**Compact six-axis articulated arm**

**Who needs it**
- A firm that rents small robots to factories for assembly and packing jobs. Its units change site often, are programmed by beginners and get knocked about.

**Performance**
- Payload 4 kg, centre of gravity up to 80 mm in front of the tool face and 40 mm off its axis
- Reach 505 mm from shoulder axis to wrist centre, and in to 160 mm in front
- Base turn at least 300°; every joint at least 290°/s
- Repeatability ±0.03 mm
- Pick and place, two shifts a day, no routine greasing

**Size and mass**
- At most 30 kg, for two people to lift
- Below the first joint, within 180 x 250 mm of bench, mating plugs excluded

**Must fit**
- Tools to ISO 9409-1-31.5-4-M5
- Bench plates with four M10 holes on a 134 mm square
- Our controller cabinet: 200 V three-phase, up to 1,150 W of motors, one cable with a 37-pin size 28 plug
- Air at up to 4.9 bar in 4 mm tube

**For the customer's tool**
- Near the wrist: ten signal lines, four switched air outlets and one direct
- Nothing loose that can snag

**Hard use**
- A joint driven past its range at full speed must not damage the structure
- A new backup battery must not lose the joint positions. If they are lost, one person restores them with hand tools and simple gauges
- IP40, indoors; stored and carried in unheated vans down to −10 °C

**Volume and maker**
- 1,200 a year
- The maker is a mid-sized robot builder with machining, sheet metal, printing, painting and assembly. It buys mouldings, forgings, extrusions, all kinds of castings, rubber, electronics and drive components from outside.

The designer's answer:

**What the joints must carry**

I number the joints J1 to J6 from the bench up. The worst static case is the arm stretched out level. I split the reach into 250 mm from J2 to J3 and 255 mm from J3 to J5, and put the tool face 70 mm beyond J5. The load then hangs 655 mm from J2: 39 N x 0.655 m = 26 Nm. I estimate the links at another 25 Nm, so J2 holds 51 Nm. By the same sum J3 holds about 24 Nm. At J5 and J4 the lever is at most 155 mm, which gives 6.1 Nm, or 6.3 Nm with the wrist's own weight. J6 sees 39 N x 0.04 m = 1.6 Nm.

±0.03 mm at 505 mm is 12 seconds of arc, so backlash is out. I use strain wave gears with crossed roller bearings, greased for life.

| Joint | Static load | Gear rated / peak | Ratio | Motor |
|---|---|---|---|---|
| J1 | – | 63 / 137 Nm | 80 | 400 W |
| J2 | 51 Nm | 67 / 157 Nm | 100 | 400 W |
| J3 | 24 Nm | 30 / 51 Nm | 80 | 150 W |
| J4 | 6.3 Nm | 18 / 29 Nm | 80 | 100 W |
| J5 | 6.3 Nm | 7.7 / 19 Nm | 100 | 50 W |
| J6 | 1.6 Nm | 4.8 / 12 Nm | 50 | 50 W |

The motors add up to the cabinet's 1,150 W. At top joint speed each turns at about 5,700 rpm; for J2 that is 340°/s x 100 / 6. Makers usually allow a greased size 25 gear about 5,600 rpm, so the last few degrees a second of J1 and J2 need the gear maker's word; the 290°/s of the brief takes only 4,830 rpm. J1 lifts nothing. With about 3 kg m² to swing (an estimate), 137 Nm brings it to 425°/s in some 0.16 s.

J3 is the tight one. Lifting the full load at full stretch and 386°/s takes 24 Nm x 6.74 rad/s = 162 W before losses, from a 150 W motor. Its current may peak at three times the rated value, so a short stroke is possible, but the heat over a shift needs a test. The brakes hold 2 Nm x 100 = 200 Nm at J2 and 0.7 x 80 x 22/20 = 62 Nm at J3, both well over the weight.

**Where the drives go, and the cables with them**

Cables outside the arm would be easy to replace, but on a base that turns 340° they need a long loose loop, and rented arms would tear it off. So everything runs inside, and that decides the drives. The column is about 135 mm across inside and the J1 gear takes 107 mm, which leaves 14 mm beside it. A housed motor would have to stand below the gear, in the cables' way. I therefore build J1 from a frameless motor, brake and encoder round a hollow shaft, with an acetal sleeve between the shaft and the harness. J2 uses the same set, and J4 a smaller one.

J3 and J5 can't have their motors in line. At J3 a 29 mm gear and an 80 mm motor make 109 mm, and the elbow is 94 mm wide. At J5 they make 79.5 mm in a 57 mm fork. Both motors move back along their link, 124 mm and 85 mm, and drive by 3 mm pitch belts. Each belt lies ahead of its gear, so its stretch is divided by 80 or 100 at the joint. J6 has a round motor behind its gear.

A one-sided shoulder would be slimmer. But with the arm out level, J1's 137 Nm passes through J2 as a tilting moment, all of it on one 67 mm gear output. I put a second cheek with a 40 x 62 x 12 ball bearing on the right. The two supports stand about 109 mm apart, so each takes 137 / 0.109 = 1.3 kN. The bearing sits on a hollow stub, which is also the harness's way into the arm. J3 and J5 follow the same plan.

To fold in close, the upper arm bows backward and is scooped in front. J3 then turns to 151°, which brings the wrist centre to 136 mm from J2.

**Castings, covers and turned pieces**

The room in the base is wider than the 116 mm opening below it and the 86 mm bore above it, so neither a cutter nor a steel die core gets in or out. At 1,200 a year I sand cast it round a core in A356, heat treated to T6 so that the seats of the gear screws keep their preload. The other large links follow: 1.5° draft, 2 mm of stock on milled faces, walls of 11 mm in the base column and 4.5 mm in the elbow. Where two supports carry one joint, I machine aligned seats in one setting where the part allows it. The support cheeks of J2 and J3 centre themselves on their bearings before they are bolted, and one dowel in a slot stops them turning. The wrist is small and full of precise seats, so it is milled from 6061.

Eight M6 screws on a 50 mm circle join the J2 gear to its cheek. At 157 Nm each must hold 157 / (8 x 0.025) = 785 N by friction. A screw pulled to 10 kN holds about 1.5 kN.

Seven PC-ABS covers, injection moulded, close the belts, the cables and the J2 gear's screws. They take many of the knocks, and each changes with a few M3 screws. Motor housings, end shields, shafts and stubs are turned from C45. Brackets and panels are laser cut.

The acetal liners in the stubs are pressed in 0.06 mm tight. Cooled by 30 K in a van, a 35 mm liner shrinks about 0.10 mm more than the steel and would come loose. A bead on its tail, 0.4 mm over the bore, springs out behind the stub and holds it.

**Running into the end**

J1, J2, J3 and J5 meet a stop 1° past their range. At J1 a lug on the shoulder meets a padded S355 blade. Peak torque gives 137 / 0.0895 = 1.5 kN, about 24 mm above the blade's foot. With a section modulus near 157 mm³ that is some 235 MPa, below yield. At full speed the blade is meant to fold, take the energy and be renewed. The arm alone brings 0.5 x 3 x 7.42² = 83 J; whether the blade can take this and the rotor's share before the lug rides over it must still be worked out. J2 lies back on a 6 mm rubber pad. With as much to swing, it brings 0.5 x 3 x 5.93² = 53 J, so even crushed flat the pad would average 53 / 0.006 = 8.8 kN. It needs a deeper one. Forward, a steel dog meets a block of hard polyurethane: about 200 Nm at 43 mm is 4.7 kN on 16 x 11 mm, or 27 MPa, too much for the rubber of the pads.

The buffers of J3 and J5 are sized only for an overrun with the brake on. J4 and J6 have no hard stop. The first two need buffers for full speed, whose energy has to be worked out; J3 can give up a few degrees for them, since 160 mm is near enough. J4 needs a padded fixed stop, sized from its energy too; its range of 165° each way leaves 30° of the turn for one. J6 needs none: no wire or hose of the arm runs through it, and its 360° each way already take the tool past every angle.

Soft stops are useless as a reference. Instead a ground pin through reamed holes locks each joint at a known angle, and the encoder is zeroed there; J6 uses a gauge on the tool face. J3's holes meet at 142°. At 150° its new buffer could put them out of reach, but it can't end the range before about 145° without missing the 160 mm. The backup board has two battery sockets, so the new pack goes on before the old one comes off.

**Twist in the wires and hoses**

J4 would be the worst if it turned far. 270° over 154 mm of free wire would be 1,750°/m, and the fine-stranded wire bears about 1,800. The air hoses bear only 670°/m, so they make a loop in the elbow and get 402 mm: 270 / 0.402 = 672°/m would still be just over the limit. J4 therefore turns only 165° each way, which is 1,071°/m in the wire and 165 / 0.402 = 410°/m in the hoses. That assumes the twist spreads along the whole loop, and the loop bends tighter than the usual 15 mm. The loop must be relaid with no bend under 15 mm, and can be shortened for that only as far as a test of the twist allows. That leaves J3 as the worst. From the middle of its range it turns 135.5° each way, which is 135.5 / 0.108 = 1,255°/m in the wire and 135.5 / 0.208 = 651°/m in the hoses. Both must therefore be tied free of twist with J3 near 15°; tied so at 0°, the hoses would see 151 / 0.208 = 726°/m. Even at 15° they have only 3% in hand, and that if the twist spreads evenly, so they need a longer free run or a life test at that twist. One hose feeds two double valves in the forearm, which switch four outlets; the other goes straight to the fifth.

**Assembly and service**

The hollow drives are built on the bench and go in whole: J1 into the base, then the shoulder, then the upper arm with J2 and the J3 motor. The elbow, the stubs of J2 and J3 and the support cheeks follow, then forearm, wrist with the J5 stub, and the wired rear panel, and the covers last. The wiring parts at plug pairs. With its ring nut off, a hollow motor's encoder, brake and rear bearing slide off cold.

**Check against the brief**

The model below still lacks the J4 stop, the deeper saddle pad of J2, the new buffers of J3 and J5, the relaid hoses and the sleeve for the customer's leads. All of them hold up its release.

- Payload: static torque met at every gear; J3 motor heat to be tested.
- Reach 505 mm: met. In to 136 mm as drawn, and to 157 mm if J3 gives up 5° to its buffer; whether 5° is enough must still be checked from the energy.
- Base turn 340°, slowest joint 327°/s: met.
- Repeatability, and two shifts without greasing: to be tested, the hoses at J3 and J4 first, once relaid; as drawn those at J4 bend tighter than 15 mm.
- Mass 27 kg: met.
- Base 162 x 224 mm over the sockets: met.
- Tool face, bench holes, cabinet and air: met. The valves are rated 7 bar.
- Signal lines and air outlets: met. Nothing loose outside: met as far as the forearm; missed beyond it, where the customer's own leads cross J5 and J6 in the open. They need a braided sleeve clipped to forearm and wrist, with its slack worked out for both joints, and J6 kept within that slack by the controller.
- Full-speed overrun: not shown at J1 and forward at J2, where the energy must be worked out for blade and block, and then tested; missed backward at J2, whose deeper pad must be sized from the energy of arm and rotor, at J3 and J5, and at J4, which has no stop. J6 has nothing of the arm's to strike or twist: met.
- Battery change and restoring positions: met, with six pins and one gauge.
- IP40: met. The 3 mm pin holes of J3, J4 and J5 go through the castings' walls, so rubber plugs close them until a pin is needed. The J1 seam is 0.6 mm wide; 1 mm would be exactly the size of the probe.
- Cold storage: the liners stay in; the rest to be tested.

One supply risk remains. The three housed motors, the large brake, the J5 gear and the valve block are shorter than stock ones and must be built to order, and their makers have yet to confirm the lengths.

design.py (build123d, millimetres) builds the pieces and their assembly, and ends with product, the parts list, where each made piece names the folder of its shop programs. Its other words: bodies: what moves as one, the first standing still; joins: how the copies of a body hold; joints: a tree, each at 0 in the pose drawn; couples: gears, screws, belts and cables; order: each copy with the way it comes from, and how far; show: about six seconds of the product at work; stands: false if it is held, hung or bolted down; mounted: what a wall, door or bench holds; yearly: how many are made in a year; spec: the ratings, loads, sizes and flows of such a product; drives: what moves each axis; tools: tool points with their payload; unit: two parts of one bought reducer or screw; harnesses: wires and cables with their ends, holds and runs, cut to length. Part 1 of 4:

FILE: design.py
"""Compact six-axis arm: 505 mm reach, 4 kg payload, 27 kg.

Each link is drawn in its own frame, with the arm pointing straight up: x forward, y to the left along the
J2, J3 and J5 axes, z along the link. Drives are drawn along z, with the gear's output face at z = 0.
"""

import math
from bisect import bisect
from contextlib import contextmanager
from functools import cache
from itertools import accumulate
from types import SimpleNamespace as Sizes

from build123d import *


def ring(pcd, count, first=0.0, centre=(0, 0)):
    """Points on a bolt circle; count may be a list of angles."""
    angles = count if isinstance(count, (list, tuple)) else [first + 360 * k / count for k in range(count)]
    return [(centre[0] + pcd / 2 * math.cos(math.radians(a)), centre[1] + pcd / 2 * math.sin(math.radians(a))) for a in angles]


def about(centre, points):
    return [(centre[0] + u, centre[1] + v) for u, v in points]


def grid(us, vs):
    return [(u, v) for u in us for v in vs]


# ---------------------------------------------------------------- axes
J2_HEIGHT, UPPER_ARM, FOREARM, J4_OFFSET, FLANGE_FACE = 345, 250, 255, 10, 70
POSE = {"J1": -34, "J2": 4, "J3": 127, "J4": 0, "J5": -39, "J6": 90}
RANGE = {"J1": (-170, 170), "J2": (-120, 120), "J3": (-120, 151), "J4": (-165, 165), "J5": (-120, 120), "J6": (-360, 360)}
SPEED = {"J1": 425, "J2": 340, "J3": 386, "J4": 425, "J5": 327, "J6": 680}
RATIO = {"J1": 80, "J2": 100, "J3": 80, "J4": 80, "J5": 100, "J6": 50}
# What each gear bears without end and at peak: hat type at J1 and J2, flat type beyond
TORQUE = {"J1": (63, 137), "J2": (67, 157), "J3": (30, 51), "J4": (18, 29), "J5": (7.7, 19), "J6": (4.8, 12)}
OVERRUN = 1  # J1, J2, J3 and J5 meet their buffers this many degrees past each end, and only in a fault
MIDDLE = (0, 0)
J2_AT, J3_AT, ELBOW_AT, J5_AT = (0, J2_HEIGHT), (0, UPPER_ARM), (J4_OFFSET, 0), (0, FOREARM)  # (x, z) in shoulder, upper arm, elbow, forearm
# Mastering: a ground pin through a reamed hole in each link locks the axis at a known angle, and the encoder is zeroed there.
# The pin's size, that angle, and the hole's place from the axis. The pin of J6 stands on a gauge that is bolted to the tool face
MASTER = {"J1": Sizes(d=5, angle=0, at=(-66, -36)), "J2": Sizes(d=4, angle=0, at=ring(100, 1, 241)[0]), "J3": Sizes(d=3, angle=142, at=(9.2, -42.2)),
          "J4": Sizes(d=3, angle=0, at=(0, 126.5)), "J5": Sizes(d=3, angle=0, at=(0, -33)), "J6": Sizes(d=4, angle=0, at=(0, 22))}

# ---------------------------------------------------------------- shop standards
DRAFT, STOCK, LEAD_IN = 1.5, 2, 0.4
EDGE_BREAK = 0.35  # milled on the J1 seam, the foot and the panel face; tumbling breaks the edges where a cut runs out into the cast skin
PLAY, GRIP = 0.03, 0.03  # off the shaft of a pilot; onto the shaft of a press fit
SEAT_FIT, GAP = 0.01, 0.6  # tight under a pressed bearing ring, loose round a sliding one; a seam between milled faces
BOND = 0.02  # play of a seat that takes retaining compound
DOWEL, DOWEL_DEPTH, DOWEL_FIT = 4, 5, 0.02  # reamed this much under on the tight side, and over on the loose side
PITCH = {2.5: 0.45, 3: 0.5, 4: 0.7, 5: 0.8, 6: 1, 8: 1.25, 10: 1, 12: 1}  # M10 and M12 are the fine threads of fittings and sockets
CLEAR = {2.5: 2.9, 3: 3.4, 4: 4.5, 5: 5.5, 6: 6.6, 8: 9, 10: 11}
COUNTERBORE = {2.5: 5.5, 3: 6.5, 4: 8, 5: 9.5}
COUNTERSINK, CLINCH_HOLE, CLOSE_M5 = 6.9, 4.2, 5.2  # for ISO 10642 M3; for self-clinching M3 nuts and standoffs; for screws in shear

# ---------------------------------------------------------------- strain wave gears with crossed roller bearing
# Depths from the output face. nose: bearing housing; flange: (from, to); tail: what follows it; cam: wave generator (from, to).
# A belt-driven cam runs between two sealed ball bearings (bore, outside, width, depth): the front one in the output, the rear one in a boss of the housing.
GEAR_25 = Sizes(size=25, output=67, plate=12, proud=3, nose=86, od=107, flange=(20, 34), tail=107, length=34, pilot=67, cup=63, cam=(21, 30), hub=38,
                bore=26, screw=5, holes=ring(96, 8, 22.5), out_screw=6, out_holes=ring(50, 8, 22.5), grams=(1050, 300, 150))
GEAR_20 = Sizes(size=20, output=48, plate=11, proud=3, nose=70, od=70, flange=(19, 29), tail=70, length=29, pilot=0, cup=46, cam=(16, 24), hub=16,
                bore=0, screw=3, holes=ring(60, [10, 50, 70, 90, 110, 130, 170, 200, 225, 290, 315, 340]), out_screw=5, out_holes=ring(36, 8, 22.5), grams=(400, 200, 100),
                bearings={"front": (6, 12, 4, 7), "rear": (8, 19, 6, 30)}, boss=25)
GEAR_17 = Sizes(size=17, output=46, plate=9, proud=3, nose=54, od=68, flange=(14, 26), tail=68, length=26, pilot=48, cup=44, cam=(16, 22), hub=30,
                bore=19, screw=3, holes=ring(61, 8, 22.5), out_screw=4, out_holes=ring(33, 6, 30), grams=(300, 130, 70))
GEAR_14_FLAT = Sizes(size=14, output=37, plate=6, proud=2, nose=47, od=63, flange=(12.5, 15.5), tail=63, length=15.5, pilot=0, cup=36, cam=(7.5, 12.5), hub=14,
                     bore=0, screw=3, holes=ring(54, 8, 32), out_screw=3, out_holes=ring(24, [a + b for a in (0, 180) for b in (-45, -15, 15, 45)]), grams=(135, 55, 55),
                     bearings={"front": (6, 12, 4, 2), "rear": (8, 16, 5, 10.5)}, boss=19)
GEAR_14 = Sizes(size=14, output=37, plate=9, proud=1, nose=44, od=62, flange=(7, 13), tail=42, length=20, pilot=0, cup=36, cam=(13, 19), hub=10.5,
                bore=0, screw=3, holes=ring(54, [a + b for a in (0, 180) for b in (-45, -22.5, 0, 22.5, 45)]), out_screw=3, out_holes=ring(17, 8, 247.5)[1:], grams=(135, 65, 45))
HEAD_HALF, HEAD_SIDE_HOLES = 28, ring(50, 2, 90)  # the J6 gear has two flats, to pass between the cheeks
CUP_WALL, PILOT_DEPTH = 0.8, 3
CUP_BOSS, DIAPHRAGM = 23, 0.5  # the J6 flexspline is clamped only within its rigid boss; the diaphragm round it is free on both sides
HUB_NOSE = 0.6  # the J6 cam's hub is this much longer, for a wall beside its set screw, and the boss is relieved by as much
J3_BUSH = (12, 8, 10)  # DIN 179; pressed into the bare elbow until it lands on the anvil behind the plate; the J3 output slides onto it and is centred
HOLDING_SCREW, HOLDING_GRIP = 16, 12  # two M3 hold a hollow gear on its motor, and line up their holes
SLEEVE_COLLAR, SLEEVE_WALL, FLARE = (6, 2), 1, 1.5  # the collar: over the gear's bore, and thick; the radius of a mouth that cables pass

# ---------------------------------------------------------------- hollow motors built from parts
MOTOR_FLANGE, SHIELD, ENCODER, GUIDE, THIN_WIDTH = 5, 5.5, 8, 2.5, 4
REGISTER, HUB_GAP = 1, 0.5  # depth of the pilots behind the shield; at the end of a hub
RING_NUT = Sizes(over=5, thick=3, pitch=0.5, thread=4.5)  # clamps the encoder's hub, the brake's hub and the rear bearing against the rotor
O_RING, O_RING_GROOVE, ABUTMENT = 1.5, 1.15, 2  # the abutment is added to a bearing's bore, so that it touches one ring only
SPRING_ROOM, SPRING_FREE, SPRING_STRIP = 1.2, 1.6, 0.25  # the wave spring behind the floating bearing
CAM_FLAT, HUB_FLAT, SLEEVE_PLAY = 0.8, 0.5, 0.2
CAM_WELL = 3.2  # takes the end of the M3 set screw, which so holds a size 25 cam against the thrust that draws it into the cup
SOCKETS = {"Mini-Fit 2x2": (10, 10, 9.2), "Micro-Fit 2x2": (7.3, 7.3, 6.2), "Micro-Fit 2x3": (10.3, 7.3, 6.2), "JST PA 2": (6.4, 5.7, 4.7),
           "JST GH 5": (7.9, 4.6, 3.2), "JST GH 6": (9.2, 4.6, 3.2)}  # all latched


def hollow_motor(gear, stack, nose, brake_length, **sizes):
    """Adds the heights of the stack, which follows the gear. The nose carries the socket and keys the stator in its housing."""
    face = -gear.length
    rear = face - 9 - stack
    end = rear - SHIELD - brake_length - ENCODER
    return Sizes(gear=gear, stack=stack, nose=nose, face=face, seat=face - MOTOR_FLANGE, front_bearing=face - 6.5, stator_top=face - 7, rear=rear, rear_bearing=rear - 3,
                 lead=rear + 2 + nose[1] / 2, brake_top=rear - SHIELD, brake_length=brake_length, encoder_top=end + ENCODER, end=end, shaft_end=end + REGISTER + HUB_GAP,
                 holding=ring(2 * math.hypot(*gear.holes[0]), 2, 90), **sizes)


# The shaft, from the gear: tip in the inner seal, cam seat, land in the lip seal, and the bearings' size. well: how deep the cam's set screw stands in its flat.
LARGE = hollow_motor(GEAR_25, 25, (14.6, 12), 10, watts=400, plug="Mini-Fit 2x2", od=86, stator=70, rotor=41, tip=28, cam_seat=30, land=32, shaft=30, bore=24, bearing=37,
                     seal=42, inner_seal=35, o_ring=72, brake=68, holds=2, disc=53, register=39, sleeve=22, spout=10, screw=3, brake_screw=12, shield_holes=ring(78, 4, 45),
                     brake_holes=ring(60, 3, 60), encoder_holes=ring(60, 2, 90), well=0.8, grams=Sizes(stator=420, rotor=95, brake=220, encoder=40, spring=0.3, nut=5))
SMALL = hollow_motor(GEAR_17, 24, (14.6, 10), 16, watts=100, plug="Micro-Fit 2x2", od=54, stator=42, rotor=26.5, tip=20, cam_seat=22, land=24, shaft=20, bore=17, bearing=27,
                     seal=32, inner_seal=26, o_ring=51, brake=42, holds=0.32, disc=29.5, register=28, sleeve=16, spout=7, screw=2.5, brake_screw=16, shield_holes=ring(48, 4, 45),
                     brake_holes=ring(35, 3, 60), encoder_holes=ring(35, 2, 90), well=0, grams=Sizes(stator=135, rotor=35, brake=105, encoder=20, spring=0.2, nut=4))
BULKHEAD = 12  # the cast ring that carries a large drive

# ---------------------------------------------------------------- housed servomotors and 3 mm pitch belts
# Built to order: the square ones have the 40 mm frame's pilot, shaft and bolt circle, with tapped holes and a shorter body than stock motors.
# Sockets: power with brake, encoder bus in, encoder bus out.
BELT_PITCH, BELT_WIDTH, BELT_THICK, PULLEY_WIDTH, PULLEY_RIM, PULLEY_BORE = 3, 6, 1.2, 7.2, 0.5, 8
SERVO_150 = Sizes(watts=150, across=40, corner=6, length=80, holds=0.7, pilot=30, shaft=8, stickout=23.5, flat=PULLEY_WIDTH, screw=3, holes=ring(46, 2, 45),
                  sockets=[(-9, -8), (2, -10), (12, -10)], grams=(430, 90, 130, 50))
SERVO_50 = Sizes(watts=50, across=40, corner=6, length=64, holds=0.32, pilot=30, shaft=8, stickout=11, flat=PULLEY_WIDTH, screw=3, holes=ring(46, 2, 135),
                 sockets=[(-11, -3), (2, 10), (5, -5)], grams=(240, 50, 110, 50))
SERVO_ROUND = Sizes(watts=50, across=34, corner=0, length=70, holds=0.2, pilot=12, shaft=6, stickout=16.5, flat=9.5, screw=2.5, holes=ring(26, 4, 45),
                    sockets=[(0, -48), (0, -60)], grams=(190, 40, 80, 30))
SERVO_BRAKE, SERVO_ENCODER = 16, 13
MOTOR_TEETH, J3_TEETH, J5_TEETH = 20, 22, 21
FLAT = 1  # depth of the flat that drives a hub's D bore; its end is the hub's shoulder

# ---------------------------------------------------------------- end stops; the pads are 90 Shore A rubber
PAD_THICK, STOP_PAD, WEB_PAD = 4, (13, 10), (18, 60)
# J1: the shoulder's lug meets a padded blade of ductile steel. It bears the drive's 1.5 kN unbent. At full speed it folds at 4 to 7 kN,
# takes the energy of arm and rotor, and is renewed with its pads
STOP_AT, STOP_FOOT, STOP_THICK, STOP_ROOT, STOP_HEIGHT, STOP_BLADE, STOP_BLEND = (-97, 0), (29, 46), 8, 176, 29, (-82.8, -104), 2
STOP_STEP_AT, STOP_STEP = -97, 4  # outside its pads the blade is lower, so that the arm swings over it when it lies back on the saddle
STOP_SCREWS, STOP_BLOCK = ring(30, 2, 90, STOP_AT), ((-113, -81), (-25, 25), (-11, 34))
STOP_ANGLE = 180 - RANGE["J1"][1] - OVERRUN
# J2 backward: the arm's back lies down on a pad on the saddle, 130 from the axis
SADDLE_PAD, SADDLE_PAD_THICK, SADDLE_PAD_AT = (36, 56), 6, 85
# J2 forward: a steel dog on the drum runs in a track of the right cheek, against a long block of hard polyurethane.
TRACK, TRACK_DEPTH, TRACK_ENDS, TRACK_CORNER = (34, 51.5), 12.3, (-142, 200), 4.2
DOG_HALF, DOG_HEIGHT, DOG_SEAT, DOG_SCREWS, DOG_BLOCK = 16, 12, 6.5, [(-5, 46.5), (5, 46.5)], ((-16, 16), (31, 53), (-6, 14))
BUFFER_THICK, BUFFER_ROOM, BUFFER_PIN, BUFFER_BLOCK = 12, 0.75, ring(sum(TRACK), 1, 260)[0], ((-20, 37), (-53, -23), (-6, 14))
BELLY_BUFFER, BELLY_BUFFER_AT, BELLY_BUFFER_SEAT = (20, 15, 10), (-25, 89), 42.5  # J3: diameter, height and stud; it meets the web's lip
WRIST_BUFFER = (49.5, 10.5)  # J5: a cone on the fork's floor meets the wrist's head

# ---------------------------------------------------------------- base
SEAM, COLUMN_R, COLUMN_FOOT_R, BASE_WALL = 196, 81, 78.5, 11
FOOT, FOOT_LENGTH, FOOT_CORNER, BOLT_SEAT, BOLT_POCKET = 159, 170, 114, 16, 56
FLOOR_BOLTS = grid((-67, 67), (-67, 67))
FLOOR_DOWELS = [(45, -68), (45, 68)]
BOX_REAR, BOX_WIDTH, BOX_TOP = -112, 108, 172  # connector box
PANEL, PANEL_MID, PANEL_WINDOW = (98, 156), 88, (76, 134)
PANEL_SCREWS = grid((-44, 44), (20, PANEL_MID, 156))
BOTTOM_D, BOTTOM_DEPTH, BOTTOM_WINDOW, BOTTOM_SCREWS = 144, 6, 116, ring(132, 4, 45)
J1_FACE = 199
SHEET, PLATE, WASHER = 2, 3, 0.5

# ---------------------------------------------------------------- shoulder
# Rows: z, back, front, half width left and right, fullness fore and aft, fullness left and right, narrowing toward the front.
SKIRT, CHEEK_R, CHEEK_IN, SADDLE_HALF, SADDLE = SEAM + GAP, 58.5, 48.5, 56, 272
SHOULDER_ROWS = [(SEAM - 4, -81, 81, 81, 81, 2, 2, 2, 0), (225, -81, 81, 81, 81, 2, 2, 2, 0), (250, -80.5, 80.5, 80, 82, 2, 2.1, 2.3, 0),
                 (270, -77, 77, 79.5, 83, 2, 2.7, 3, 0), (290, -68, 68, 80, 84, 2, 4.6, 4.8, 0), (315, -61, 61, 81, 84, 2, 9, 7, 0),
                 (J2_HEIGHT, -CHEEK_R, CHEEK_R, 81, 82, 2, 16, 8, 0)]
SADDLE_CREST, SADDLE_SLOPE = 12, 36  # the saddle falls to the rear, to clear the arm at the end of J2
SADDLE_FLARE = [(54, 80), (71, 150)]  # and the gap widens there, as (half width, distance along the arm)
SADDLE_LINE = [(-100, SADDLE - (100 + SADDLE_CREST) * math.tan(math.radians(SADDLE_SLOPE))), (SADDLE_CREST, SADDLE), (58, SADDLE), (100, 236)]
CAP_SEAT, CAP_R, CAP_CROWN, CAP_DOME, CAP_DOME_Z = 72, 53, 82.5, 330, 332
CAP_SCREWS = [(0, 389), (38, 335), (-38, 335)]
PAD_AT, PAD_SIZE, PAD_FACE, PAD_HOLES = (0, 223), (47, 27), 88, [(-11.5, 223), (11.5, 223)]
LUG, LUG_WIDTH = [(70, SKIRT - 3.5), (96, SKIRT - 3.5), (96, 211), (85, 217), (79.5, 230), (70, 230)], 14
ROOT_BLEND, RIM_BLEND = 2.5, 3  # round the lug and the pad; along the front of the gap between the cheeks
SHOULDER_SPLIT, SHOULDER_LEDGE, SHOULDER_SEAM = -42, 219, -66
SHOULDER_SCREWS = [(58.5, 230), (58.5, 257), (-30, 228), (28, 257)]
SHOULDER_DOWEL = (-19, 236)
SHOULDER_COVER_SCREWS = [(0, 389), (47, 298), (-47, 298), (32, 238)]
SHOULDER_WAY_AT, SHOULDER_WAY = (4, 241), 30  # cable way
HATCH, HATCH_SCREWS = 64, [(40, -20), (40, 20)]  # over the J1 output screws
HATCH_LEGS, HATCH_WIDTH, HATCH_THICK, HATCH_BEND = (34, 60), 72, 1, 1.5
J2_FACE, SHOULDER_PLATE, CHEEK_PLATE, SHOULDER_SCREW_SEAT = 62, 207, 69, -50  # faces on which gear and screws bear

# ---------------------------------------------------------------- upper arm
DRUM_R, DRUM_CROWN, DRUM_HALF, HEAD_R, FORK_IN, ARM_SEAM, ARM_COVER_TOP = 58.5, 1, 48, 42, 49, 61, 71.5
ARM_ROWS = [(10, -54, 44, 42, 42, 3, 7, 7, 0.06), (35, -59, 37, 43, 43, 3, 7, 7, 0.06), (60, -64, 29, 46, 46, 3.6, 8, 8, 0.08),
            (85, -68, 22, 52, 52, 3.4, 9, 9, 0.07), (110, -70, 19, 58, 58, 2.8, 10, 10, 0.04), (140, -72, 16, 64, 64, 2.2, 14, 14, 0),
            (170, -70, 18, 67, 67, 2, 18, 18, 0), (200, -64, 24, 67, 67, 2, 20, 20, 0), (230, -54, 37, 67, 67, 2, 20, 20, 0),
            (UPPER_ARM, -46, HEAD_R, 67, 67, 2, 20, 20, 0)]
SCOOP_ROWS = [(48, 25, 55, 36, 36, 2.1, 2.4, 2.4, 0), (80, 4, 50, 42, 42, 2.1, 2.4, 2.4, 0), (125, -7, 50, 47, 47, 2.1, 2.5, 2.5, 0),
              (153, -7.5, 53, 48, 48, 2.2, 2.9, 2.9, 0), (161, -10, 54, 48.3, 48.3, 2.2, 3, 3, 0), (176, -28, 55, 48.5, 48.5, 2.2, 3, 3, 0)]
WAIST_ROOM_ROWS = [(30, -48, 22, 36, 36, 4, 4, 4, 0), (60, -55, 9, 39, 39, 4, 4, 4, 0), (85, -60, -5, 44, 44, 4, 4, 4, 0), (102, -62, -10, 46, 46, 4, 4, 4, 0)]
WEB_TOP, WEB_BLEND = 165, 16
WEB_SLOPE, WEB_PAD_AT = 35, -102  # the web falls to the rear, and its pad lies flat on the elbow's back at the end of J3
ARM_SPINE, ARM_COVER_R, ARM_RIM = [J3_AT, (-19, 200), (-27, 142)], 37, 3.5
ARM_BOSS = [(3, 0, 0), (-2, 1, 0.5), (-7, 2, 3.5), (-12, 3, 11)]  # from the seam, over the cover's radius, and downward
ARM_COVER_SCREWS = [(28, 266), (-28, 266), (14, 202), (-49, 207), (5.5, 149), (-58.5, 150)]
ARM_SPLIT, ARM_LEDGE, ARM_FLOOR, ARM_SCREW_SEAT = -36, 62, 55, -41
ARM_SCREWS, ARM_DOWEL = [(-60, 104), (-6, 96), (-52, 73), (2, 73)], (-3, 84.5)
ARM_WAY_X, ARM_WAY, ARM_WAY_FLOOR = -29, 28, -22  # cable way
J2_SOCKETS = 112.5  # the J2 drive is turned so that its sockets face the cable way
J2_GEAR_SCREWS = [tuple(Vector(at).rotate(Axis.Z, J2_SOCKETS))[:2] for at in GEAR_25.holes]
J3_MOTOR_AT, J3_MOTOR_FACE, J3_FACE = (-35, 130.6), 44, 22
J3_BELT = J3_MOTOR_FACE + SERVO_150.stickout - PULLEY_WIDTH / 2
J3_MOTOR_SCREWS = about(J3_MOTOR_AT, [(u, -v) for u, v in SERVO_150.holes])

# ---------------------------------------------------------------- elbow and forearm
LIMB_HALF, ELBOW_HALF, LIMB_ROUND, ELBOW_R, J4_SEAM, SEAM_HALF = 47.5, 47, 12, 41, 131, 40
CLIP_SEAT, CLIP_AT, CLIP_PAD, CLIP_PITCH = -31, (0, 12), (32, 11), 18  # for the user's cable clip
BLANK_AT, BLANK_SEAT = (32, 88), 42  # a screw that blanks a fixing hole in the belly
NOSE_R, FORE_SEAM, FORE_FLOOR, FORE_RIM, SLOT_HALF, SLOT_FLOOR = 42, 37, 33.5, 5, 28.5, 198
FORE_COVER_SCREWS = [(-32, 138.5), (32, 138.5), (-34.5, 226), (34.5, 226), (0, 291)]
FORE_COVER_NOTCHES = [-90, -90, 180, 0, 90]  # the way in which each screw's recess opens to the cover's edge
SLOT_CORNER = 5.2
J4_FACE, NECK_D, PLUG_D, SERVICE_D, SERVICE_AT = 124, 54, 42, 36, (-2, 60)
PLUG_HEAD, PLUG_BARB = (3, 1), 0.15  # over the hole, and thick; the rings' grip on each side
J5_MOTOR_AT, J5_FACE = (13, 171.3), 21
J5_BELT = FORE_FLOOR + SERVO_50.stickout - PULLEY_WIDTH / 2
J5_MOTOR_SCREWS = about(J5_MOTOR_AT, [(u, -v) for u, v in SERVO_50.holes])
ELBOW_WALL, ELBOW_PLATE, ELBOW_WAY, ELBOW_BOSS, FORE_PLATE = 4.5, 16, 46, (28, 39), J4_FACE + 6
J5_PLATE_SCREWS = [(-17, 160), (-17, 186), (24, 209)]
PORT_AT, PORT_PLATE, PORT_WINDOW, PORT_SEAT, PORT_THICK = (0, 167), (58, 54), (42, 46), -34, 4
PORT_BLOCK = ((-31, 31), (138, 196), (-5.5, 4.5))
PORT_SCREWS = grid((-25, 25), (148, 186))
AIR_PORTS, SOCKET_AT = [(-12, 184), (0, 184), (12, 184), (-6, 174), (6, 174)], (8, 155)
PORT_RING, PORT_RING_SEAT = (5, 1), 0.8  # O-rings between port plate and valve block, squeezed 20%
VALVE, VALVE_AT, VALVE_SCREWS, INLETS_AT, INLET_PITCH, HOSE = (40, 20, 19), (0, 179), [(-16, 173), (16, 173)], (-20, 5), 8, 3

# ---------------------------------------------------------------- wrist; the tool face is ISO 9409-1-31.5-4-M5
WRIST_HALF, WRIST_D, WRIST_R, WRIST_FACE, BELLY_SEAT, BELLY_FRONT = 27.5, 62, 42, 44, 27, 30.5
WRIST_BLOCK, WRIST_ROUND, WRIST_PLATE = ((-32.5, 32.5), (-30, 30), (-44, 46)), 12, 18
BELLY_SCREWS = [(-15, 17), (15, 17), (17, -17)]
J6_FACE, J6_MOTOR_FACE, ADAPTER_SPIGOT = 62, 36, 46
FLANGE_D, FLANGE_RECESS, FLANGE_PCD = 40, 20, 31.5
FLANGE_DEPTH, FLANGE_WELL = 6, (9, 2.4)  # the recess, and the counterbore that sinks the centre screw under its floor
FLANGE_PIN, FLANGE_PIN_AT = (2.5, 10), ring(17, 1, 247.5)  # in the circle of screws; its end shows in the floor of the recess
FLANGE_PILOT = 5
# O-rings of 1 mm cord close the J6 grease room, by their bores: round the gear's tail, round the flange's spigot, under the centre screw,
# and inside and outside the motor's screws
J6_RINGS, J6_CORD, J6_RING_SEAT = {"tail": GEAR_14.tail, "spigot": CUP_BOSS, "centre": 4, "inner": 16, "outer": 31}, 1, (0.8, 1.5)
FLANGE_SCREW_SEAT = FLANGE_FACE - J6_FACE - FLANGE_DEPTH - FLANGE_WELL[1]

# ---------------------------------------------------------------- hollow stubs and their thin ball bearings
# The J2 and J3 journals turn with their links, so each is centred from the bore that centres its gear. rim: the flange of the stub's liner.
STUB_J2 = Sizes(name="6908", journal=40, od=62, width=12, bore=35, flange=109, holes=ring(100, [30, 150, 210, 270, 330]), collar=1, spigot=2.5, rim=(54, 5.5), grams=112)
STUB_J3 = Sizes(name="6708", journal=40, od=50, width=6, bore=35, flange=62, holes=ring(53.5, 4, 45), collar=1.5, rim=(44, 2), grams=24)
STUB_J5 = Sizes(name="6706", journal=30, od=37, width=4, bore=25, flange=56, holes=ring(47, 3, 90), jacks=ring(47, 2), pilot=38, collar=6, rim=(56, 1.5), grams=8)
STUB_FLANGE, LINER_WALL, DRUM_BOSS, DOG_BOSS_AT = 3, 1.5, 11, (0, 48)
LINER_BEAD, LINER_TAIL = 0.2, 1  # the bead behind the stub, h8 like the seat: its grip on each side, and its length

# ---------------------------------------------------------------- covers, panel and harness holders
COVER_WALL, FORE_COVER_WALL, SHOULDER_COVER_WALL = 2, 1.8, 2.5
COVER_BLEND = 1.3  # inside, where walls meet: over half of the thickest wall
SEAT = {"cap": 2.5, "shoulder": 3, "arm": 4, "forearm": 3.5, "wrist": 9}  # from the rim of a cover to the heads of its screws
MAIN_SOCKET_AT, MAIN_SOCKET_SCREWS = (0, 44), grid((-19.85, 19.85), (24.15, 63.85))  # MIL-DTL-5015 flange, shell 28, insert 28-21
USER_SOCKET_AT, AIR_INLETS = (24, 81), [(-26, 81), (-2, 81)]
EARTH_AT, SHOULDER_EARTH, ARM_EARTH, ELBOW_EARTH, FORE_EARTH, WRIST_EARTH = (31, 44), (-20, 283), (-4, 133), (17.4, 7.4), (30, 202), (19, 4)
TOOTHED_WASHER, SUPPORT_FLOOR = (8, 1), -ARM_FLOOR - 1.5
BOARD_AT, BOARD_SIZE, BOARD_HOLES, BOARD_STANDOFF = (0, 113), (70, 38), grid((-31, 31), (-15, 15)), 7
BOARD_THICK, BOARD_POSTS = 1.6, about(BOARD_AT, BOARD_HOLES)
BATTERY_AT, BATTERY_HEIGHT, BATTERY_SCREWS = (0, 144), 30.5, [(-31, 144), (31, 144)]
# Angles of sheet. hole: from the leg's back to the screws; leg: its outline above the foot; windows: width, height and place, for ties or plugs.
BRACKET_THICK, TIE_SLOT = 1.5, (5.5, 2.5)
BASE_LINKS = {"J2 link": ("Mini-Fit 2x3", (10, 14.2), -22.5), "J3 J4 link": ("Micro-Fit 2x5", (7.3, 16.3), -7.5), "J5 J6 link": ("Micro-Fit 2x5", (7.3, 16.3), 7.5),
              "user link": ("DF11 16", (5.4, 18.4), 22.5)}
BASE_LINK_HEIGHT = 30
BRACKET = Sizes(width=10, foot=13, hole=8, screws=[MIDDLE], leg=[(5, 19), (-1, 25), (-1, 39), (-11, 39), (-11, 22), (-5, 16)], corner=2,
                windows=[(*TIE_SLOT, (-6, z)) for z in (26.5, 33.5)])
FLAG_BRACKET = Sizes(width=8, foot=17, hole=13, screws=[MIDDLE], leg=[(4, 11), (-3, 16), (-3, 30), (7, 36), (7, 48), (-3, 48), (-15, 28), (-15, 7), (-4, 7)], corner=2,
                     windows=[*[(*TIE_SLOT, (-9, z)) for z in (15.5, 22.5)], (*TIE_SLOT[::-1], (1.5, 42.5))])
PLUG_BRACKET = Sizes(width=64, foot=13, hole=8, screws=[(0, -20), (0, 20)], leg=[(32, 50), (-32, 50)], corner=0.5,
                     windows=[*[(*window, (y, BASE_LINK_HEIGHT)) for _, window, y in BASE_LINKS.values()], *[(*TIE_SLOT, (y, 45.5)) for y in (-22, 22)]])
SHOULDER_MOUNT, ARM_MOUNT, SUPPORT_MOUNT, FORE_MOUNT, NOSE_MOUNT, WRIST_MOUNT, MOUNT_REACH = (10, 284), (-36, 83), (-36, 188), (-18, 213), (14, 217), (-2, 16), 10
SUPPORT_MOUNT_FLOOR, MOUNT_THICK, MOUNT_HEIGHT = -54, 1.5, 3.2
BASE_BRACKET, LINK_BRACKET, ELBOW_BRACKET, FORE_BRACKET = (22, 14), (-37, 0), (18, -5), (10.5, 145)


# ================================================================ features
# A face is named by the way it looks ("+Y") and its level on that axis; points on it are the other two coordinates, in the order x, y, z.
CUTS = []  # the machined features, in the order in which they are drawn; the programs are written from them
UP = (Align.CENTER, Align.CENTER, Align.MIN)


def normal(way):
    return Vector(*[(1 if way[0] == "+" else -1) * (axis == way[1]) for axis in "XYZ"])


def point(way, level, at):
    coordinates = list(at)
    coordinates.insert("XYZ".index(way[-1]), level)
    return Vector(*coordinates)


def spot(way, level, at=MIDDLE):
    """A place on a face, with z out of it."""
    return Plane(point(way, level, at), x_dir=(0, 1, 0) if way[1] == "X" else (1, 0, 0), z_dir=normal(way)).location


def spots(way, level, points):
    return [spot(way, level, at) for at in points]


def across(axis, level):
    """The sketch plane square to an axis."""
    return {"X": Plane.YZ.offset(level), "Y": Plane.XZ.offset(-level), "Z": Plane.XY.offset(level)}[axis]


def disc(d, *points):
    with BuildSketch() as sketch:
        with Locations(*points or [MIDDLE]):
            Circle(d / 2)
    return sketch.sketch


def oblong(width, height, radius, at=MIDDLE):
    with BuildSketch() as sketch:
        with Locations(at):
            if 2 * radius >= min(width, height):
                SlotOverall(max(width, height), min(width, height), rotation=90 * (height > width))
            elif radius:
                RectangleRounded(width, height, radius)
            else:
                Rectangle(width, height)
    return sketch.sketch


def outline(points, radius=0):
    with BuildSketch() as sketch:
        with BuildLine():
            Polyline(*points, close=True)
        make_face()
        if radius:
            fillet(sketch.vertices(), radius)
    return sketch.sketch


def sector(radii, start, end, corners, centre=MIDDLE):
    """Part of a ring, clockwise from the top, with the radii of the corners at its start and at its end."""
    with BuildSketch() as sketch:
        with BuildLine():
            arcs = [ThreePointArc(*ring(2 * r, [90 - start, 90 - (start + end) / 2, 90 - end], centre=centre)) for r in radii]
            for k in (0, 1):
                Line(*[arc @ k for arc in arcs])
        make_face()
        for k, radius in enumerate(corners):
            fillet([sketch.vertices().sort_by_distance(arc @ k)[0] for arc in arcs], radius)
    return sketch.sketch


def prism(axis, sketch, start, end, taper=0, rounding=0):
    """A sketch extruded along an axis, narrowing by taper degrees, its far edge rounded."""
    way = normal(("+" if end > start else "-") + axis)
    with BuildPart() as part:
        for face in (across(axis, start) * sketch).faces():
            extrude(face, abs(end - start), dir=way)
        if taper:
            draft([face for face in part.faces() if abs(face.normal_at().dot(way)) < 0.01], Plane(point(axis, start, MIDDLE), z_dir=way), taper)
        if rounding:
            fillet(part.faces().sort_by(Axis((0, 0, 0), way))[-1].edges(), rounding)
    return part.part


def parted(sketch, half, rounding=0):
    """A sketch extruded to both sides of the parting plane y = 0, with draft."""
    with BuildPart() as part:
        add(prism("Y", sketch, 0, half, DRAFT, rounding))
        mirror(about=Plane.XZ)
    return part.part


def drafted_end(z, parting, side):
    """All that lies beyond a cast end face, above (side 1) or below (-1), which is drafted from the parting plane."""
    fall = side * 120 * math.tan(math.radians(DRAFT))
    return prism("X", outline([(parting - 120, z - fall), (parting, z), (parting + 120, z - fall), (parting + 120, z + side * 250), (parting - 120, z + side * 250)]), -120, 120)


def revolved(points, radius=0):
    """A solid of revolution about z from (radius, z) points."""
    with BuildPart() as part:
        revolve(Plane.XZ * outline(points, radius), Axis.Z)
    return part.part


def cut_at(places, tool):
    add([place * tool for place in places], mode=Mode.SUBTRACT)


def faced(way, level):
    """Mills off all that stands beyond a level."""
    cut_at([spot(way, level)], Solid.make_box(1000, 1000, 200, Plane((-500, -500, 0))))
    CUTS.append(Sizes(kind="face", way=way, level=level))


def pocket(way, floor, sketch, depth, corner):
    """Mills an outline down to a floor; corner is its least inside radius."""
    add(prism(way[1], sketch, floor, floor + depth * (1 if way[0] == "+" else -1)), mode=Mode.SUBTRACT)
    CUTS.append(Sizes(kind="pocket", way=way, level=floor, faces=(across(way[1], floor) * sketch).faces(), depth=depth, corner=corner))


def lead_in(way, level, points, d, depth=2):
    cut_at(spots(way, level, points), revolved([(0, -LEAD_IN - 0.1), (d / 2 - 0.1, -LEAD_IN - 0.1), (d / 2 + LEAD_IN + 0.1, 0.1), (0, 0.1)]))
    CUTS.append(Sizes(kind="chamfer", way=way, level=level, points=points, d=d, depth=depth))


def bored(way, level, points, d, depth, fit=False, over=0, lead=True):
    """A round seat, cleared from over its level; a fit is H7 and has a lead-in."""
    cut_at(spots(way, level, points), revolved([(0, -depth), (d / 2, -depth), (d / 2, over), (0, over)]))
    CUTS.append(Sizes(kind="bore", way=way, level=level, points=points, d=d, depth=depth, fit=fit, over=over))
    if fit and lead:
        lead_in(way, level, points, d, depth)


def drilled(way, level, points, d, depth, sink=0):
    mouth = [(d / 2, (d - sink) / 2), (sink / 2, 0)] if sink else [(d / 2, 0)]
    cut_at(spots(way, level, points), revolved([(0, -depth), (d / 2, -depth), *mouth, (0, 0)]))
    CUTS.append(Sizes(kind="drill", way=way, level=level, points=points, d=d, depth=depth, sink=sink))


def flat_drilled(way, level, points, d, depth):
    cut_at(spots(way, level, points), prism("Z", disc(d), 0, -depth))
    CUTS.append(Sizes(kind="plunge", way=way, level=level, points=points, d=d, depth=depth))


def profiled(way, floor, sketch, depth, laps=(0.3,), blend=0):
    """Mills away all outside an outline, down to a floor; laps are the roughing cuts' distances from it, and blend is the radius at its foot."""
    end = floor + depth * (1 if way[0] == "+" else -1)
    add(prism(way[1], oblong(400, 400, 0) - sketch, end, floor, rounding=blend), mode=Mode.SUBTRACT)
    CUTS.append(Sizes(kind="profile", way=way, level=floor, faces=(across(way[1], floor) * sketch).faces(), depth=depth, laps=laps, blend=blend))


def round_bosses(sketch, points, d, corner):
    """An outline that goes round screw bosses, with the corners that a cutter leaves."""
    wire = (sketch - disc(d, *points)).face().outer_wire()
    return Sketch([Face(wire.offset_2d(-corner).offset_2d(corner))])


def blind_hole(d, depth, drill, drill_depth):
    return revolved(list(dict.fromkeys([(0, -drill_depth - 0.18 * drill), (drill / 2, -drill_depth), (drill / 2, -depth), (d / 2, -depth), (d / 2, 0), (0, 0)])))


def tapped(way, level, points, d, depth, through=False, run_out=2.5):
    drill = round(d - PITCH[d], 2)
    drill_depth = depth + (4 if through else run_out) * PITCH[d]
    cut_at(spots(way, level, points), prism("Z", disc(d), 0, -depth) if through else blind_hole(d, depth, drill, drill_depth))
    CUTS.append(Sizes(kind="tap", way=way, level=level, points=points, d=d, depth=depth, drill=drill, drill_depth=drill_depth, through=through))


def reamed(way, level, points, d, depth, under=0.7):
    drill = round(d - 0.2, 1)
    cut_at(spots(way, level, points), blind_hole(d, depth, drill, depth + under))
    CUTS.append(Sizes(kind="ream", way=way, level=level, points=points, d=d, depth=depth, drill=drill, drill_depth=depth + under, through=False))


def mastering(joint, way, level, depth, axis=MIDDLE, moved=False):
    """One hole of a joint's pair; moved: in the link that the joint turns."""
    pin = MASTER[joint]
    at = tuple(Vector(pin.at).rotate(Axis.Z, pin.angle * moved))[:2]
    reamed(way, level, about(axis, [at]), pin.d, depth)


def stepped(start, steps, side):
    """The (radius, z) line of steps (diameter, down to z), outside (side 1) or in a bore (-1), with a lead-in on each standing edge."""
    line, top = [], start
    for k, (d, bottom) in enumerate(steps):
        r = d / 2
        above = k == 0 or side * (d - steps[k - 1][0]) > 3 * LEAD_IN
        below = k == len(steps) - 1 or side * (d - steps[k + 1][0]) > 3 * LEAD_IN
        line += [(r - side * LEAD_IN, top), (r, top - LEAD_IN)] if above else [(r, top)]
        line += [(r, bottom + LEAD_IN), (r - side * LEAD_IN, bottom)] if below else [(r, bottom)]
        top = bottom
    return line


def turned(top, outside, inside):
    """A turned ring from z = top downward."""
    outer, inner = stepped(top, outside, 1), stepped(top, inside, -1)
    add(revolved(outer + inner[::-1]))
    CUTS.append(Sizes(kind="turn", way="", outer=outer, inner=inner))


def flared(way, level, d, radius=FLARE):
    """Rounds a mouth of a turned bore."""
    with BuildSketch() as side:
        with BuildLine():
            Polyline((d / 2, -radius), (0, -radius), MIDDLE, (d / 2 + radius, 0))
            RadiusArc((d / 2, -radius), (d / 2 + radius, 0), radius)
        make_face()
    cut_at([spot(way, level)], Solid.revolve((Plane.XZ * side.sketch).face(), 360, Axis.Z))
    CUTS.append(Sizes(kind="flare", way=way, radius=radius))


def necked(d, top, bottom):
    """A shallow recess round a turned ring."""
    add(tube(d + 2, d, top, bottom), mode=Mode.SUBTRACT)
    CUTS.append(Sizes(kind="neck", way="", d=d, ends=(top, bottom)))


def ring_groove(way, level, d, width, depth):
    """For an O-ring in a face; d is its mean diameter."""
    cut_at([spot(way, level)], tube(d + width, d - width, 0, -depth))
    CUTS.append(Sizes(kind="groove", way=way, level=level, d=d, width=width, depth=depth))


def tube(od, bore, top, bottom):
    return revolved([(bore / 2, top), (od / 2, top), (od / 2, bottom), (bore / 2, bottom)])


# ================================================================ sculpted bodies
def section(z, back, front, left, right, full, full_left, full_right, narrowing):
    """One outline of a loft. Fullness 2 is an ellipse, 8 nearly square; both halves lean in from the parting plane."""
    middle, deep, halves, count = (back + front) / 2, (front - back) / 2, [], 20
    for half, power in ((left, full_left), (-right, full_right)):
        lean = min(math.tan(math.radians(DRAFT)) * abs(half) * min(1, power / 2 - 1), deep / 2)
        fine = []
        for k in range(401):
            turn = math.pi * (1 - math.cos(k * math.pi / 400)) / 2
            u, v = math.copysign(abs(math.cos(turn)) ** (2 / full), math.cos(turn)), math.sin(turn) ** (2 / power) if 0 < k < 400 else 0
            fine.append((middle + (deep - lean * v) * u, half * v * (1 - narrowing * u), z))
        run = [0, *accumulate(map(math.dist, fine, fine[1:]))]
        marks = [(bisect(run, s := run[-1] * k / count) - 1, s) for k in range(1, count)]
        between = [tuple(a + (b - a) * (s - run[i]) / (run[i + 1] - run[i]) for a, b in zip(fine[i], fine[i + 1])) for i, s in marks]
        halves.append(Edge.make_spline([Vector(p) for p in (fine[0], *between, fine[-1])], parameters=list(range(count + 1))))
    return Wire(halves)


def even(rows, count):
    """Rows at even steps, on curves that pass through the given ones and never overshoot them."""
    steps = [math.hypot(b[0] - a[0], max(abs(v - u) for u, v in zip(a[1:5], b[1:5]))) for a, b in zip(rows, rows[1:])]
    rates = [[(v - u) / h for u, v in zip(a, b)] for a, b, h in zip(rows, rows[1:], steps)]
    slopes = [rates[0], *([2 * p * q / (p + q) if p * q > 0 else 0 for p, q in zip(a, b)] for a, b in zip(rates, rates[1:])), rates[-1]]
    out = []
    for i in range(count):
        s, k = i * sum(steps) / (count - 1), 0
        while k < len(steps) - 1 and s > steps[k]:
            s, k = s - steps[k], k + 1
        t, h = s / steps[k], steps[k]
        out.append([(1 + 2 * t) * (1 - t) ** 2 * a + t * (1 - t) ** 2 * h * p + t * t * (3 - 2 * t) * b + t * t * (t - 1) * h * q
                    for a, b, p, q in zip(rows[k], rows[k + 1], slopes[k], slopes[k + 1])])
    return out


def headed(rows):
    """The rows, closed by a barrel about y that is centred on the last of them."""
    z, _, radius, left, right, _, full_left, full_right, _ = rows[-1]
    turns = [(math.sin(a), math.cos(a)) for a in map(math.radians, range(25, 86, 5))]
    return [*rows, *[(z + radius * s, -radius * c, radius * c, left * c ** (2 / full_left), right * c ** (2 / full_right), 2, full_left, full_right, 0) for s, c in turns]]


def inset(rows, wall):
    return [(z, back + wall, front - wall, left - wall, right - wall, *rest) for z, back, front, left, right, *rest in rows]


def body(rows, count=22):
    return Solid.make_loft([section(*row) for row in even(rows, count)])


def block(x, y, z):
    """A box between limits."""
    return Solid.make_box(x[1] - x[0], y[1] - y[0], z[1] - z[0], Plane((x[0], y[0], z[0])))


# ================================================================ base
@cache
def base_outside():
    """Column, foot and connector box as cast, with stock on the faces that are milled."""
    half, lean = FOOT / 2, math.tan(math.radians(DRAFT))
    with BuildPart() as part:
        with BuildSketch(Plane.XZ):
            with BuildLine():
                Polyline((COLUMN_R, SEAM + 6), (0, SEAM + 6), (0, -6), (FOOT_CORNER, -6), (FOOT_CORNER, 18), (86, 23))
                ThreePointArc((86, 23), (80.5, 27), (COLUMN_FOOT_R, 34))
                ThreePointArc((COLUMN_FOOT_R, 34), (80.3, 115), (COLUMN_R, SEAM + 6))
            make_face()
        revolve(axis=Axis.Z)
        stock = STOCK + half * lean
        add(parted(oblong(FOOT_LENGTH + 2 * half * lean, SEAM + 2 * stock, 0, (0, SEAM / 2)), COLUMN_R + 0.5), mode=Mode.INTERSECT)
        rear = BOX_REAR - STOCK - BOX_WIDTH / 2 * lean
        add(parted(outline([(-40, -stock), (rear, -stock), (rear, BOX_TOP + 2), (-40, BOX_TOP + 2)], 6), BOX_WIDTH / 2, 4))
    return part.part


@cache
def base_core():
    """The room in column and box, with prints at the top, the bottom and the rear."""
    r, seat = COLUMN_FOOT_R - BASE_WALL, J1_FACE + LARGE.seat
    neck = LARGE.od / 2 - STOCK
    with BuildPart() as part:
        add(revolved([(0, -30), (BOTTOM_WINDOW / 2, -30), (BOTTOM_WINDOW / 2, 15), (r - 4, 17), (r, 22), (r + 2, seat - 14), (r - 2, seat - 9), (60, seat - 9), (54, seat - BULKHEAD),
                      (neck, seat - BULKHEAD), (neck, seat + STOCK), (r - 2, seat + STOCK), (r + 2, seat + 6), (r + 2, SEAM + 30), (0, SEAM + 30)]))
        add(prism("X", oblong(*PANEL_WINDOW, 6, (0, PANEL_MID)), BOX_REAR - 30, -86))
        add(prism("X", oblong(BOX_WIDTH - 2 * BASE_WALL, PANEL[1] - 8, 8, (0, PANEL_MID - 6)), -80.5, BOX_REAR + 11, rounding=3))
        add(prism("X", oblong(BOX_WIDTH - 2 * BASE_WALL - 4, 121, 14, (0, 84)), -85, -40))
    return part.part


def make_base():
    seat = J1_FACE + LARGE.seat
    with BuildPart() as part:
        add(base_outside())
        add(base_core(), mode=Mode.SUBTRACT)
        faced("-Z", 0)
        bored("-Z", 0, [MIDDLE], BOTTOM_D + 1, BOTTOM_DEPTH)
        tapped("-Z", BOTTOM_DEPTH, BOTTOM_SCREWS, 4, 6.2)
        reamed("-Z", 0, FLOOR_DOWELS, 6, 8)
        drilled("-Z", 0, FLOOR_BOLTS, CLEAR[10], 24)
        faced("+Z", SEAM)
        bored("+Z", seat + STOCK, [MIDDLE], GEAR_25.od + 2, STOCK)
        bored("+Z", seat, [MIDDLE], LARGE.od, BULKHEAD + 1, fit=True)
        tapped("+Z", seat, GEAR_25.holes, GEAR_25.screw, BULKHEAD, through=True)
        pocket("+Z", STOP_ROOT - STOP_THICK, oblong(STOP_FOOT[0] + 16.4, STOP_FOOT[1] + 2 * PLAY, 5.2, (STOP_AT[0] - 8, 0)), STOP_THICK, 5.2)
        tapped("+Z", STOP_ROOT - STOP_THICK, STOP_SCREWS, 8, 14, through=True)
        mastering("J1", "+Z", SEAM, 8)
        faced("-X", BOX_REAR)
        tapped("-X", BOX_REAR, PANEL_SCREWS, 4, 8.1)
        for way, side in (("+Y", 1), ("-Y", -1)):
            pocket(way, side * FOOT / 2, oblong(FOOT_LENGTH + 36, 36, 12, (0, 13)), 3, 12)
            for x in (-74, 74):  # bolt seats, cut from the side with a flat back
                pocket(way, side * BOLT_POCKET, oblong(42, 19, 5.2, (x, BOLT_SEAT + 9.5)), 26, 5.2)
    return part.part

def make_stop_block():
    """With its pads on, each flank of the blade lies flat against a side of the shoulder's lug; the foot bears on the walls of its pocket."""
    slant = math.radians(STOP_ANGLE)
    flank = [(x, -x * math.tan(slant) - (LUG_WIDTH / 2 + PAD_THICK) / math.cos(slant)) for x in STOP_BLADE]
    with BuildPart() as part:
        add(block(*STOP_BLOCK))
        faced("-Z", -STOP_THICK)
        profiled("-Z", STOP_BLEND, oblong(*STOP_FOOT, 5.5, STOP_AT), STOP_THICK + STOP_BLEND)
        faced("+Z", STOP_HEIGHT)
        profiled("+Z", 0, outline([*flank, *[(x, -y) for x, y in flank[::-1]]], 0.8), STOP_HEIGHT, laps=(12, 0.3), blend=STOP_BLEND)
        pocket("+Z", STOP_HEIGHT - STOP_STEP, oblong(12, 24, 5.2, (STOP_STEP_AT - 6, 0)), STOP_STEP, 5.2)
        drilled("+Z", 0, STOP_SCREWS, CLEAR[8], STOP_THICK)
    return part.part


def sheet_pad(sketch, thick):
    with BuildPart() as part:
        extrude(sketch, thick)
    return part.part


def make_stop_pad():
    return sheet_pad(oblong(*STOP_PAD, 0), PAD_THICK)


def make_web_pad():
    return sheet_pad(oblong(*WEB_PAD, 0), PAD_THICK)


def make_saddle_pad():
    return sheet_pad(oblong(*SADDLE_PAD, 0), SADDLE_PAD_THICK)


def make_track_buffer():
    """70 Shore D. It lies against the end of the track, on a pin, with room to swell at both sides."""
    shape = sector((TRACK[0] + BUFFER_ROOM, TRACK[1] - BUFFER_ROOM), RANGE["J2"][1] + OVERRUN + DOG_HALF, TRACK_ENDS[1], (1, TRACK_CORNER))
    with BuildPart() as part:
        add(block(*BUFFER_BLOCK))
        faced("+Z", BUFFER_THICK)
        profiled("+Z", -0.5, shape, BUFFER_THICK + 0.5, laps=(5, 0.3))
        drilled("+Z", BUFFER_THICK, [BUFFER_PIN], DOWEL, BUFFER_THICK + 0.5)
        faced("-Z", 0)
    return part.part


def make_stop_dog():
    (_, y), across_heads = DOG_SCREWS[0], math.dist(*DOG_SCREWS) + 9
    with BuildPart() as part:
        add(block(*DOG_BLOCK))
        faced("+Z", DOG_HEIGHT)
        pocket("+Z", DOG_SEAT, oblong(across_heads, 20, 4.5, (0, y + 5.5)), DOG_HEIGHT - DOG_SEAT, 4.5)
        profiled("+Z", -0.5, sector((TRACK[0] + 0.5, TRACK[1] - 0.3), -DOG_HALF, DOG_HALF, (1.5, 0.5)), DOG_HEIGHT + 0.5)
        drilled("+Z", DOG_SEAT, DOG_SCREWS, CLOSE_M5, DOG_SEAT + 0.5)
        faced("-Z", 0)
    return part.part


def make_bottom_plate():
    with BuildPart() as part:
        extrude(disc(BOTTOM_D), PLATE)
        drilled("+Z", PLATE, BOTTOM_SCREWS, CLEAR[4], PLATE)
        tapped("+Z", PLATE, [BASE_BRACKET, *about(LINK_BRACKET, PLUG_BRACKET.screws)], 3, PLATE, through=True)
    return part.part


def make_panel():
    with BuildPart() as part:
        extrude(oblong(*PANEL, 5, (0, PANEL_MID)), PLATE)
        drilled("+Z", PLATE, PANEL_SCREWS, CLEAR[4], PLATE)
        drilled("+Z", PLATE, [MAIN_SOCKET_AT], 42, PLATE)
        drilled("+Z", PLATE, [USER_SOCKET_AT], 12.3, PLATE)
        drilled("+Z", PLATE, AIR_INLETS, 10.3, PLATE)
        drilled("+Z", PLATE, BOARD_POSTS, CLINCH_HOLE, PLATE)
        tapped("+Z", PLATE, MAIN_SOCKET_SCREWS + BATTERY_SCREWS, 3, PLATE, through=True)
        tapped("+Z", PLATE, [EARTH_AT], 4, PLATE, through=True)
    return part.part


def make_backup_board():
    with BuildPart() as part:
        extrude(oblong(*BOARD_SIZE, 0), BOARD_THICK)
        drilled("+Z", BOARD_THICK, BOARD_HOLES, 3.2, BOARD_THICK)
    return part.part


def angle_bracket(b):
    """An angle with its screws on the y axis, thickly coated against chafing."""
    thick, height = BRACKET_THICK, max(z for _, z in b.leg)
    with BuildPart() as part:
        with BuildSketch(Plane.XZ) as side:
            Polygon((-b.hole, 0), (b.foot - b.hole, 0), (b.foot - b.hole, thick), (thick - b.hole, thick), (thick - b.hole, height), (-b.hole, height), align=None)
            fillet(side.vertices().sort_by_distance((-b.hole, 0, 0))[0], 2 * thick)
            fillet(side.vertices().sort_by_distance((thick - b.hole, thick, 0))[0], thick)
        extrude(amount=height, both=True)
        add(prism("X", outline([(b.width / 2, 0), *b.leg, (-b.width / 2, 0)]), -b.hole, b.foot), mode=Mode.INTERSECT)
        add([prism("X", oblong(wide, high, b.corner, at), -b.hole, 0) for wide, high, at in b.windows], mode=Mode.SUBTRACT)
        drilled("+Z", thick, b.screws, CLEAR[3], thick)
    return part.part


def make_cable_bracket():
    return angle_bracket(BRACKET)


def make_elbow_bracket():
    return angle_bracket(FLAG_BRACKET)


def make_plug_bracket():
    return angle_bracket(PLUG_BRACKET)


# ================================================================ moulded covers
def is_corner(edge, part):
    normals = [face.normal_at(edge @ 0.5) for face in part.faces() if edge in face.edges()]
    return normals[0].get_angle(normals[-1]) > 10


def blended(shape, way, level, radius=COVER_BLEND):
    """A cover's room or outside, with all corners above its rim rounded."""
    with BuildPart() as part:
        add(shape)
        fillet([e for e in part.edges() if (e @ 0.5 - point(way, level, MIDDLE)).dot(normal(way)) > 0.1 and is_corner(e, part)], radius)
    return part.part


def cover(way, level, outside, hollow, screws, seat, gate, facing="-Z", notches=()):
    """A shell that lies on a face, with a flat on its rim for the gate, and bosses and recesses for M3 screws whose heads bear at the height seat."""
    gate = Plane(point(way, level, gate), x_dir=normal(facing), z_dir=normal(way))
    outside += gate * block((-1.2, 0.05), (-2.2, 2.2), (0, 1.4))
    places = spots(way, level, screws)
    boss = revolved([(0, -1), (4.5, -1), (5.3, 30), (0, 30)])
    recess = revolved([(0, 0), (1.7, 0), (1.8, seat), (3.1, seat), (3.6, 30), (0, 30)])
    if notches:
        places = [place * Rot(0, 0, angle if way[0] == "-" else -angle) for place, angle in zip(places, notches)]
        boss = prism("Z", oblong(19.6, 9.6, 5, (5, 0)), -1, 30, -DRAFT)
        recess += prism("Z", oblong(16.8, 6.8, 4, (5, 0)), seat, 31, -DRAFT)
    return Sizes(way=way, gate=gate, outside=outside, room=hollow.cut(*[p * boss for p in places]), recesses=[p * recess for p in places])


def moulded(shell):
    with BuildPart() as part:
        add(shell.outside)
        add(shell.room, mode=Mode.SUBTRACT)
        add(shell.recesses, mode=Mode.SUBTRACT)
    return part.part


# ================================================================ seats that several links have
def sleeve_seat(way, level, at, gear):
    """A recess that traps the collar of a cable sleeve against the gear's output."""
    bored(way, level, [at], gear.bore + SLEEVE_COLLAR[0] + 1, SLEEVE_COLLAR[1] + 0.2)


def dowel_slot(level, at):
    """A support cheek centres itself on its bearing; the one dowel only keeps it from turning."""
    pocket("+Y", level - DOWEL_DEPTH - 0.5, oblong(DOWEL + DOWEL_FIT, DOWEL + 1, DOWEL, at), DOWEL_DEPTH + 0.5, DOWEL / 2)


def plug_seat(way, level, at, d):
    flat_drilled(way, level + (1 if way[0] == "+" else -1), [at], d + PLUG_HEAD[0] + 1, PLUG_HEAD[1] + 1)


# ================================================================ shoulder
@cache
def shoulder_skin():
    return body(headed(SHOULDER_ROWS))


def saddle(lower, half):
    """The room over the saddle, with round corners along its floor."""
    line = [(x, z - lower) for x, z in SADDLE_LINE]
    with BuildPart() as part:
        with BuildSketch(Plane.XZ) as side:
            Polygon(*line, (100, 425), (-100, 425), align=None)
            fillet([v for v in side.vertices() if abs(v.Y - SADDLE + lower) < 0.1], 20)
        extrude(amount=half, both=True)
        fillet([e for e in part.edges() if abs(e.center().Y) > half - 1 and e.bounding_box().max.Z < SADDLE + 5], 18)
    return part.part


@cache
def shoulder_gap():
    """What lies between the cheeks; a low cone stands on each cheek round J2."""
    with BuildPart() as part:
        add(saddle(0, SADDLE_HALF))
        flare = prism("X", outline([*SADDLE_FLARE, *[(-y, z) for y, z in SADDLE_FLARE[::-1]]]), -100, 60)
        add(saddle(0, SADDLE_HALF + 4) & Pos(0, 0, J2_HEIGHT) * Rot(0, RANGE["J2"][0], 0) * flare)
        cone = revolved([(0, -STOCK), (CHEEK_R - 10, -STOCK), (CHEEK_R + 25, 9), (0, 9)])
        cut_at([spot("+Y", CHEEK_IN, J2_AT), spot("-Y", -CHEEK_IN, J2_AT)], cone)
    return part.part


@cache
def shoulder_fork():
    """The skin without the gap, with a round rim along its front."""
    with BuildPart() as part:
        add(shoulder_skin())
        add(shoulder_gap(), mode=Mode.SUBTRACT)
        fillet([e for e in new_edges(shoulder_skin(), shoulder_gap(), combined=part.part) if e.center().X > 0], RIM_BLEND)
    return part.part


def saddle_print():
    """The core between the cheeks reaches round their rims, and so forms the blend."""
    return saddle(2 * RIM_BLEND, SADDLE_HALF + 8)


def lug():
    """The J1 stop lug, with a blend down each side of its root."""
    with BuildSketch() as root:
        Circle(COLUMN_R - 0.3)
        Rectangle(COLUMN_R + ROOT_BLEND, LUG_WIDTH - 0.2, align=(Align.MIN, Align.CENTER))
        fillet([v for v in root.vertices() if v.X < COLUMN_R and abs(v.Y) > 1], ROOT_BLEND)
    side = outline(LUG, 4.5)
    return parted(side, LUG_WIDTH / 2, 2) + (parted(side, LUG_WIDTH / 2 + ROOT_BLEND) & prism("Z", root.sketch, LUG[0][1] - 1, LUG[-1][1] + 1))


def side_pad():
    """An oval boss with draft."""
    ovals = [across("Y", y) * Pos(*PAD_AT) * Wire([Edge.make_ellipse(*[size / 2 + more for size in PAD_SIZE])]) for y, more in ((CAP_SEAT, 2), (PAD_FACE + STOCK, 0))]
    boss = Solid.make_loft(ovals)
    return boss.fillet(4.5, boss.faces().sort_by(Axis.Y)[-1].edges())


def cap_outline(less=0.0):
    """Half a circle round J2 above; below, a flatter arc between two tighter ones."""
    r = CAP_R - less
    side = r - 18
    x, z = 18 + 0.6 * side, J2_HEIGHT - 0.8 * side
    with BuildSketch() as sketch:
        with BuildLine():
            ThreePointArc((r, J2_HEIGHT), (0, J2_HEIGHT + r), (-r, J2_HEIGHT))
            RadiusArc((-r, J2_HEIGHT), (-x, z), -side)
            RadiusArc((-x, z), (x, z), -side - 30)
            RadiusArc((x, z), (r, J2_HEIGHT), -side)
        make_face()
    return sketch.sketch


@cache
def shoulder_outside(skin=shoulder_skin):
    with BuildPart() as part:
        add(skin())
        add(pad := side_pad())
        fillet(new_edges(skin(), pad, combined=part.part), ROOT_BLEND)
        notch = [(SHOULDER_SPLIT - STOCK, SHOULDER_LEDGE + 3), (-100, SHOULDER_LEDGE + 1), (-100, 430), (SHOULDER_SPLIT - STOCK, 430)]
        add([prism("X", outline(notch), -100, 100), drafted_end(SKIRT - 2 * STOCK, 0, -1), prism("Y", cap_outline(STOCK), CAP_SEAT + STOCK, 90, -5)], mode=Mode.SUBTRACT)
        add(lug())
    return part.part
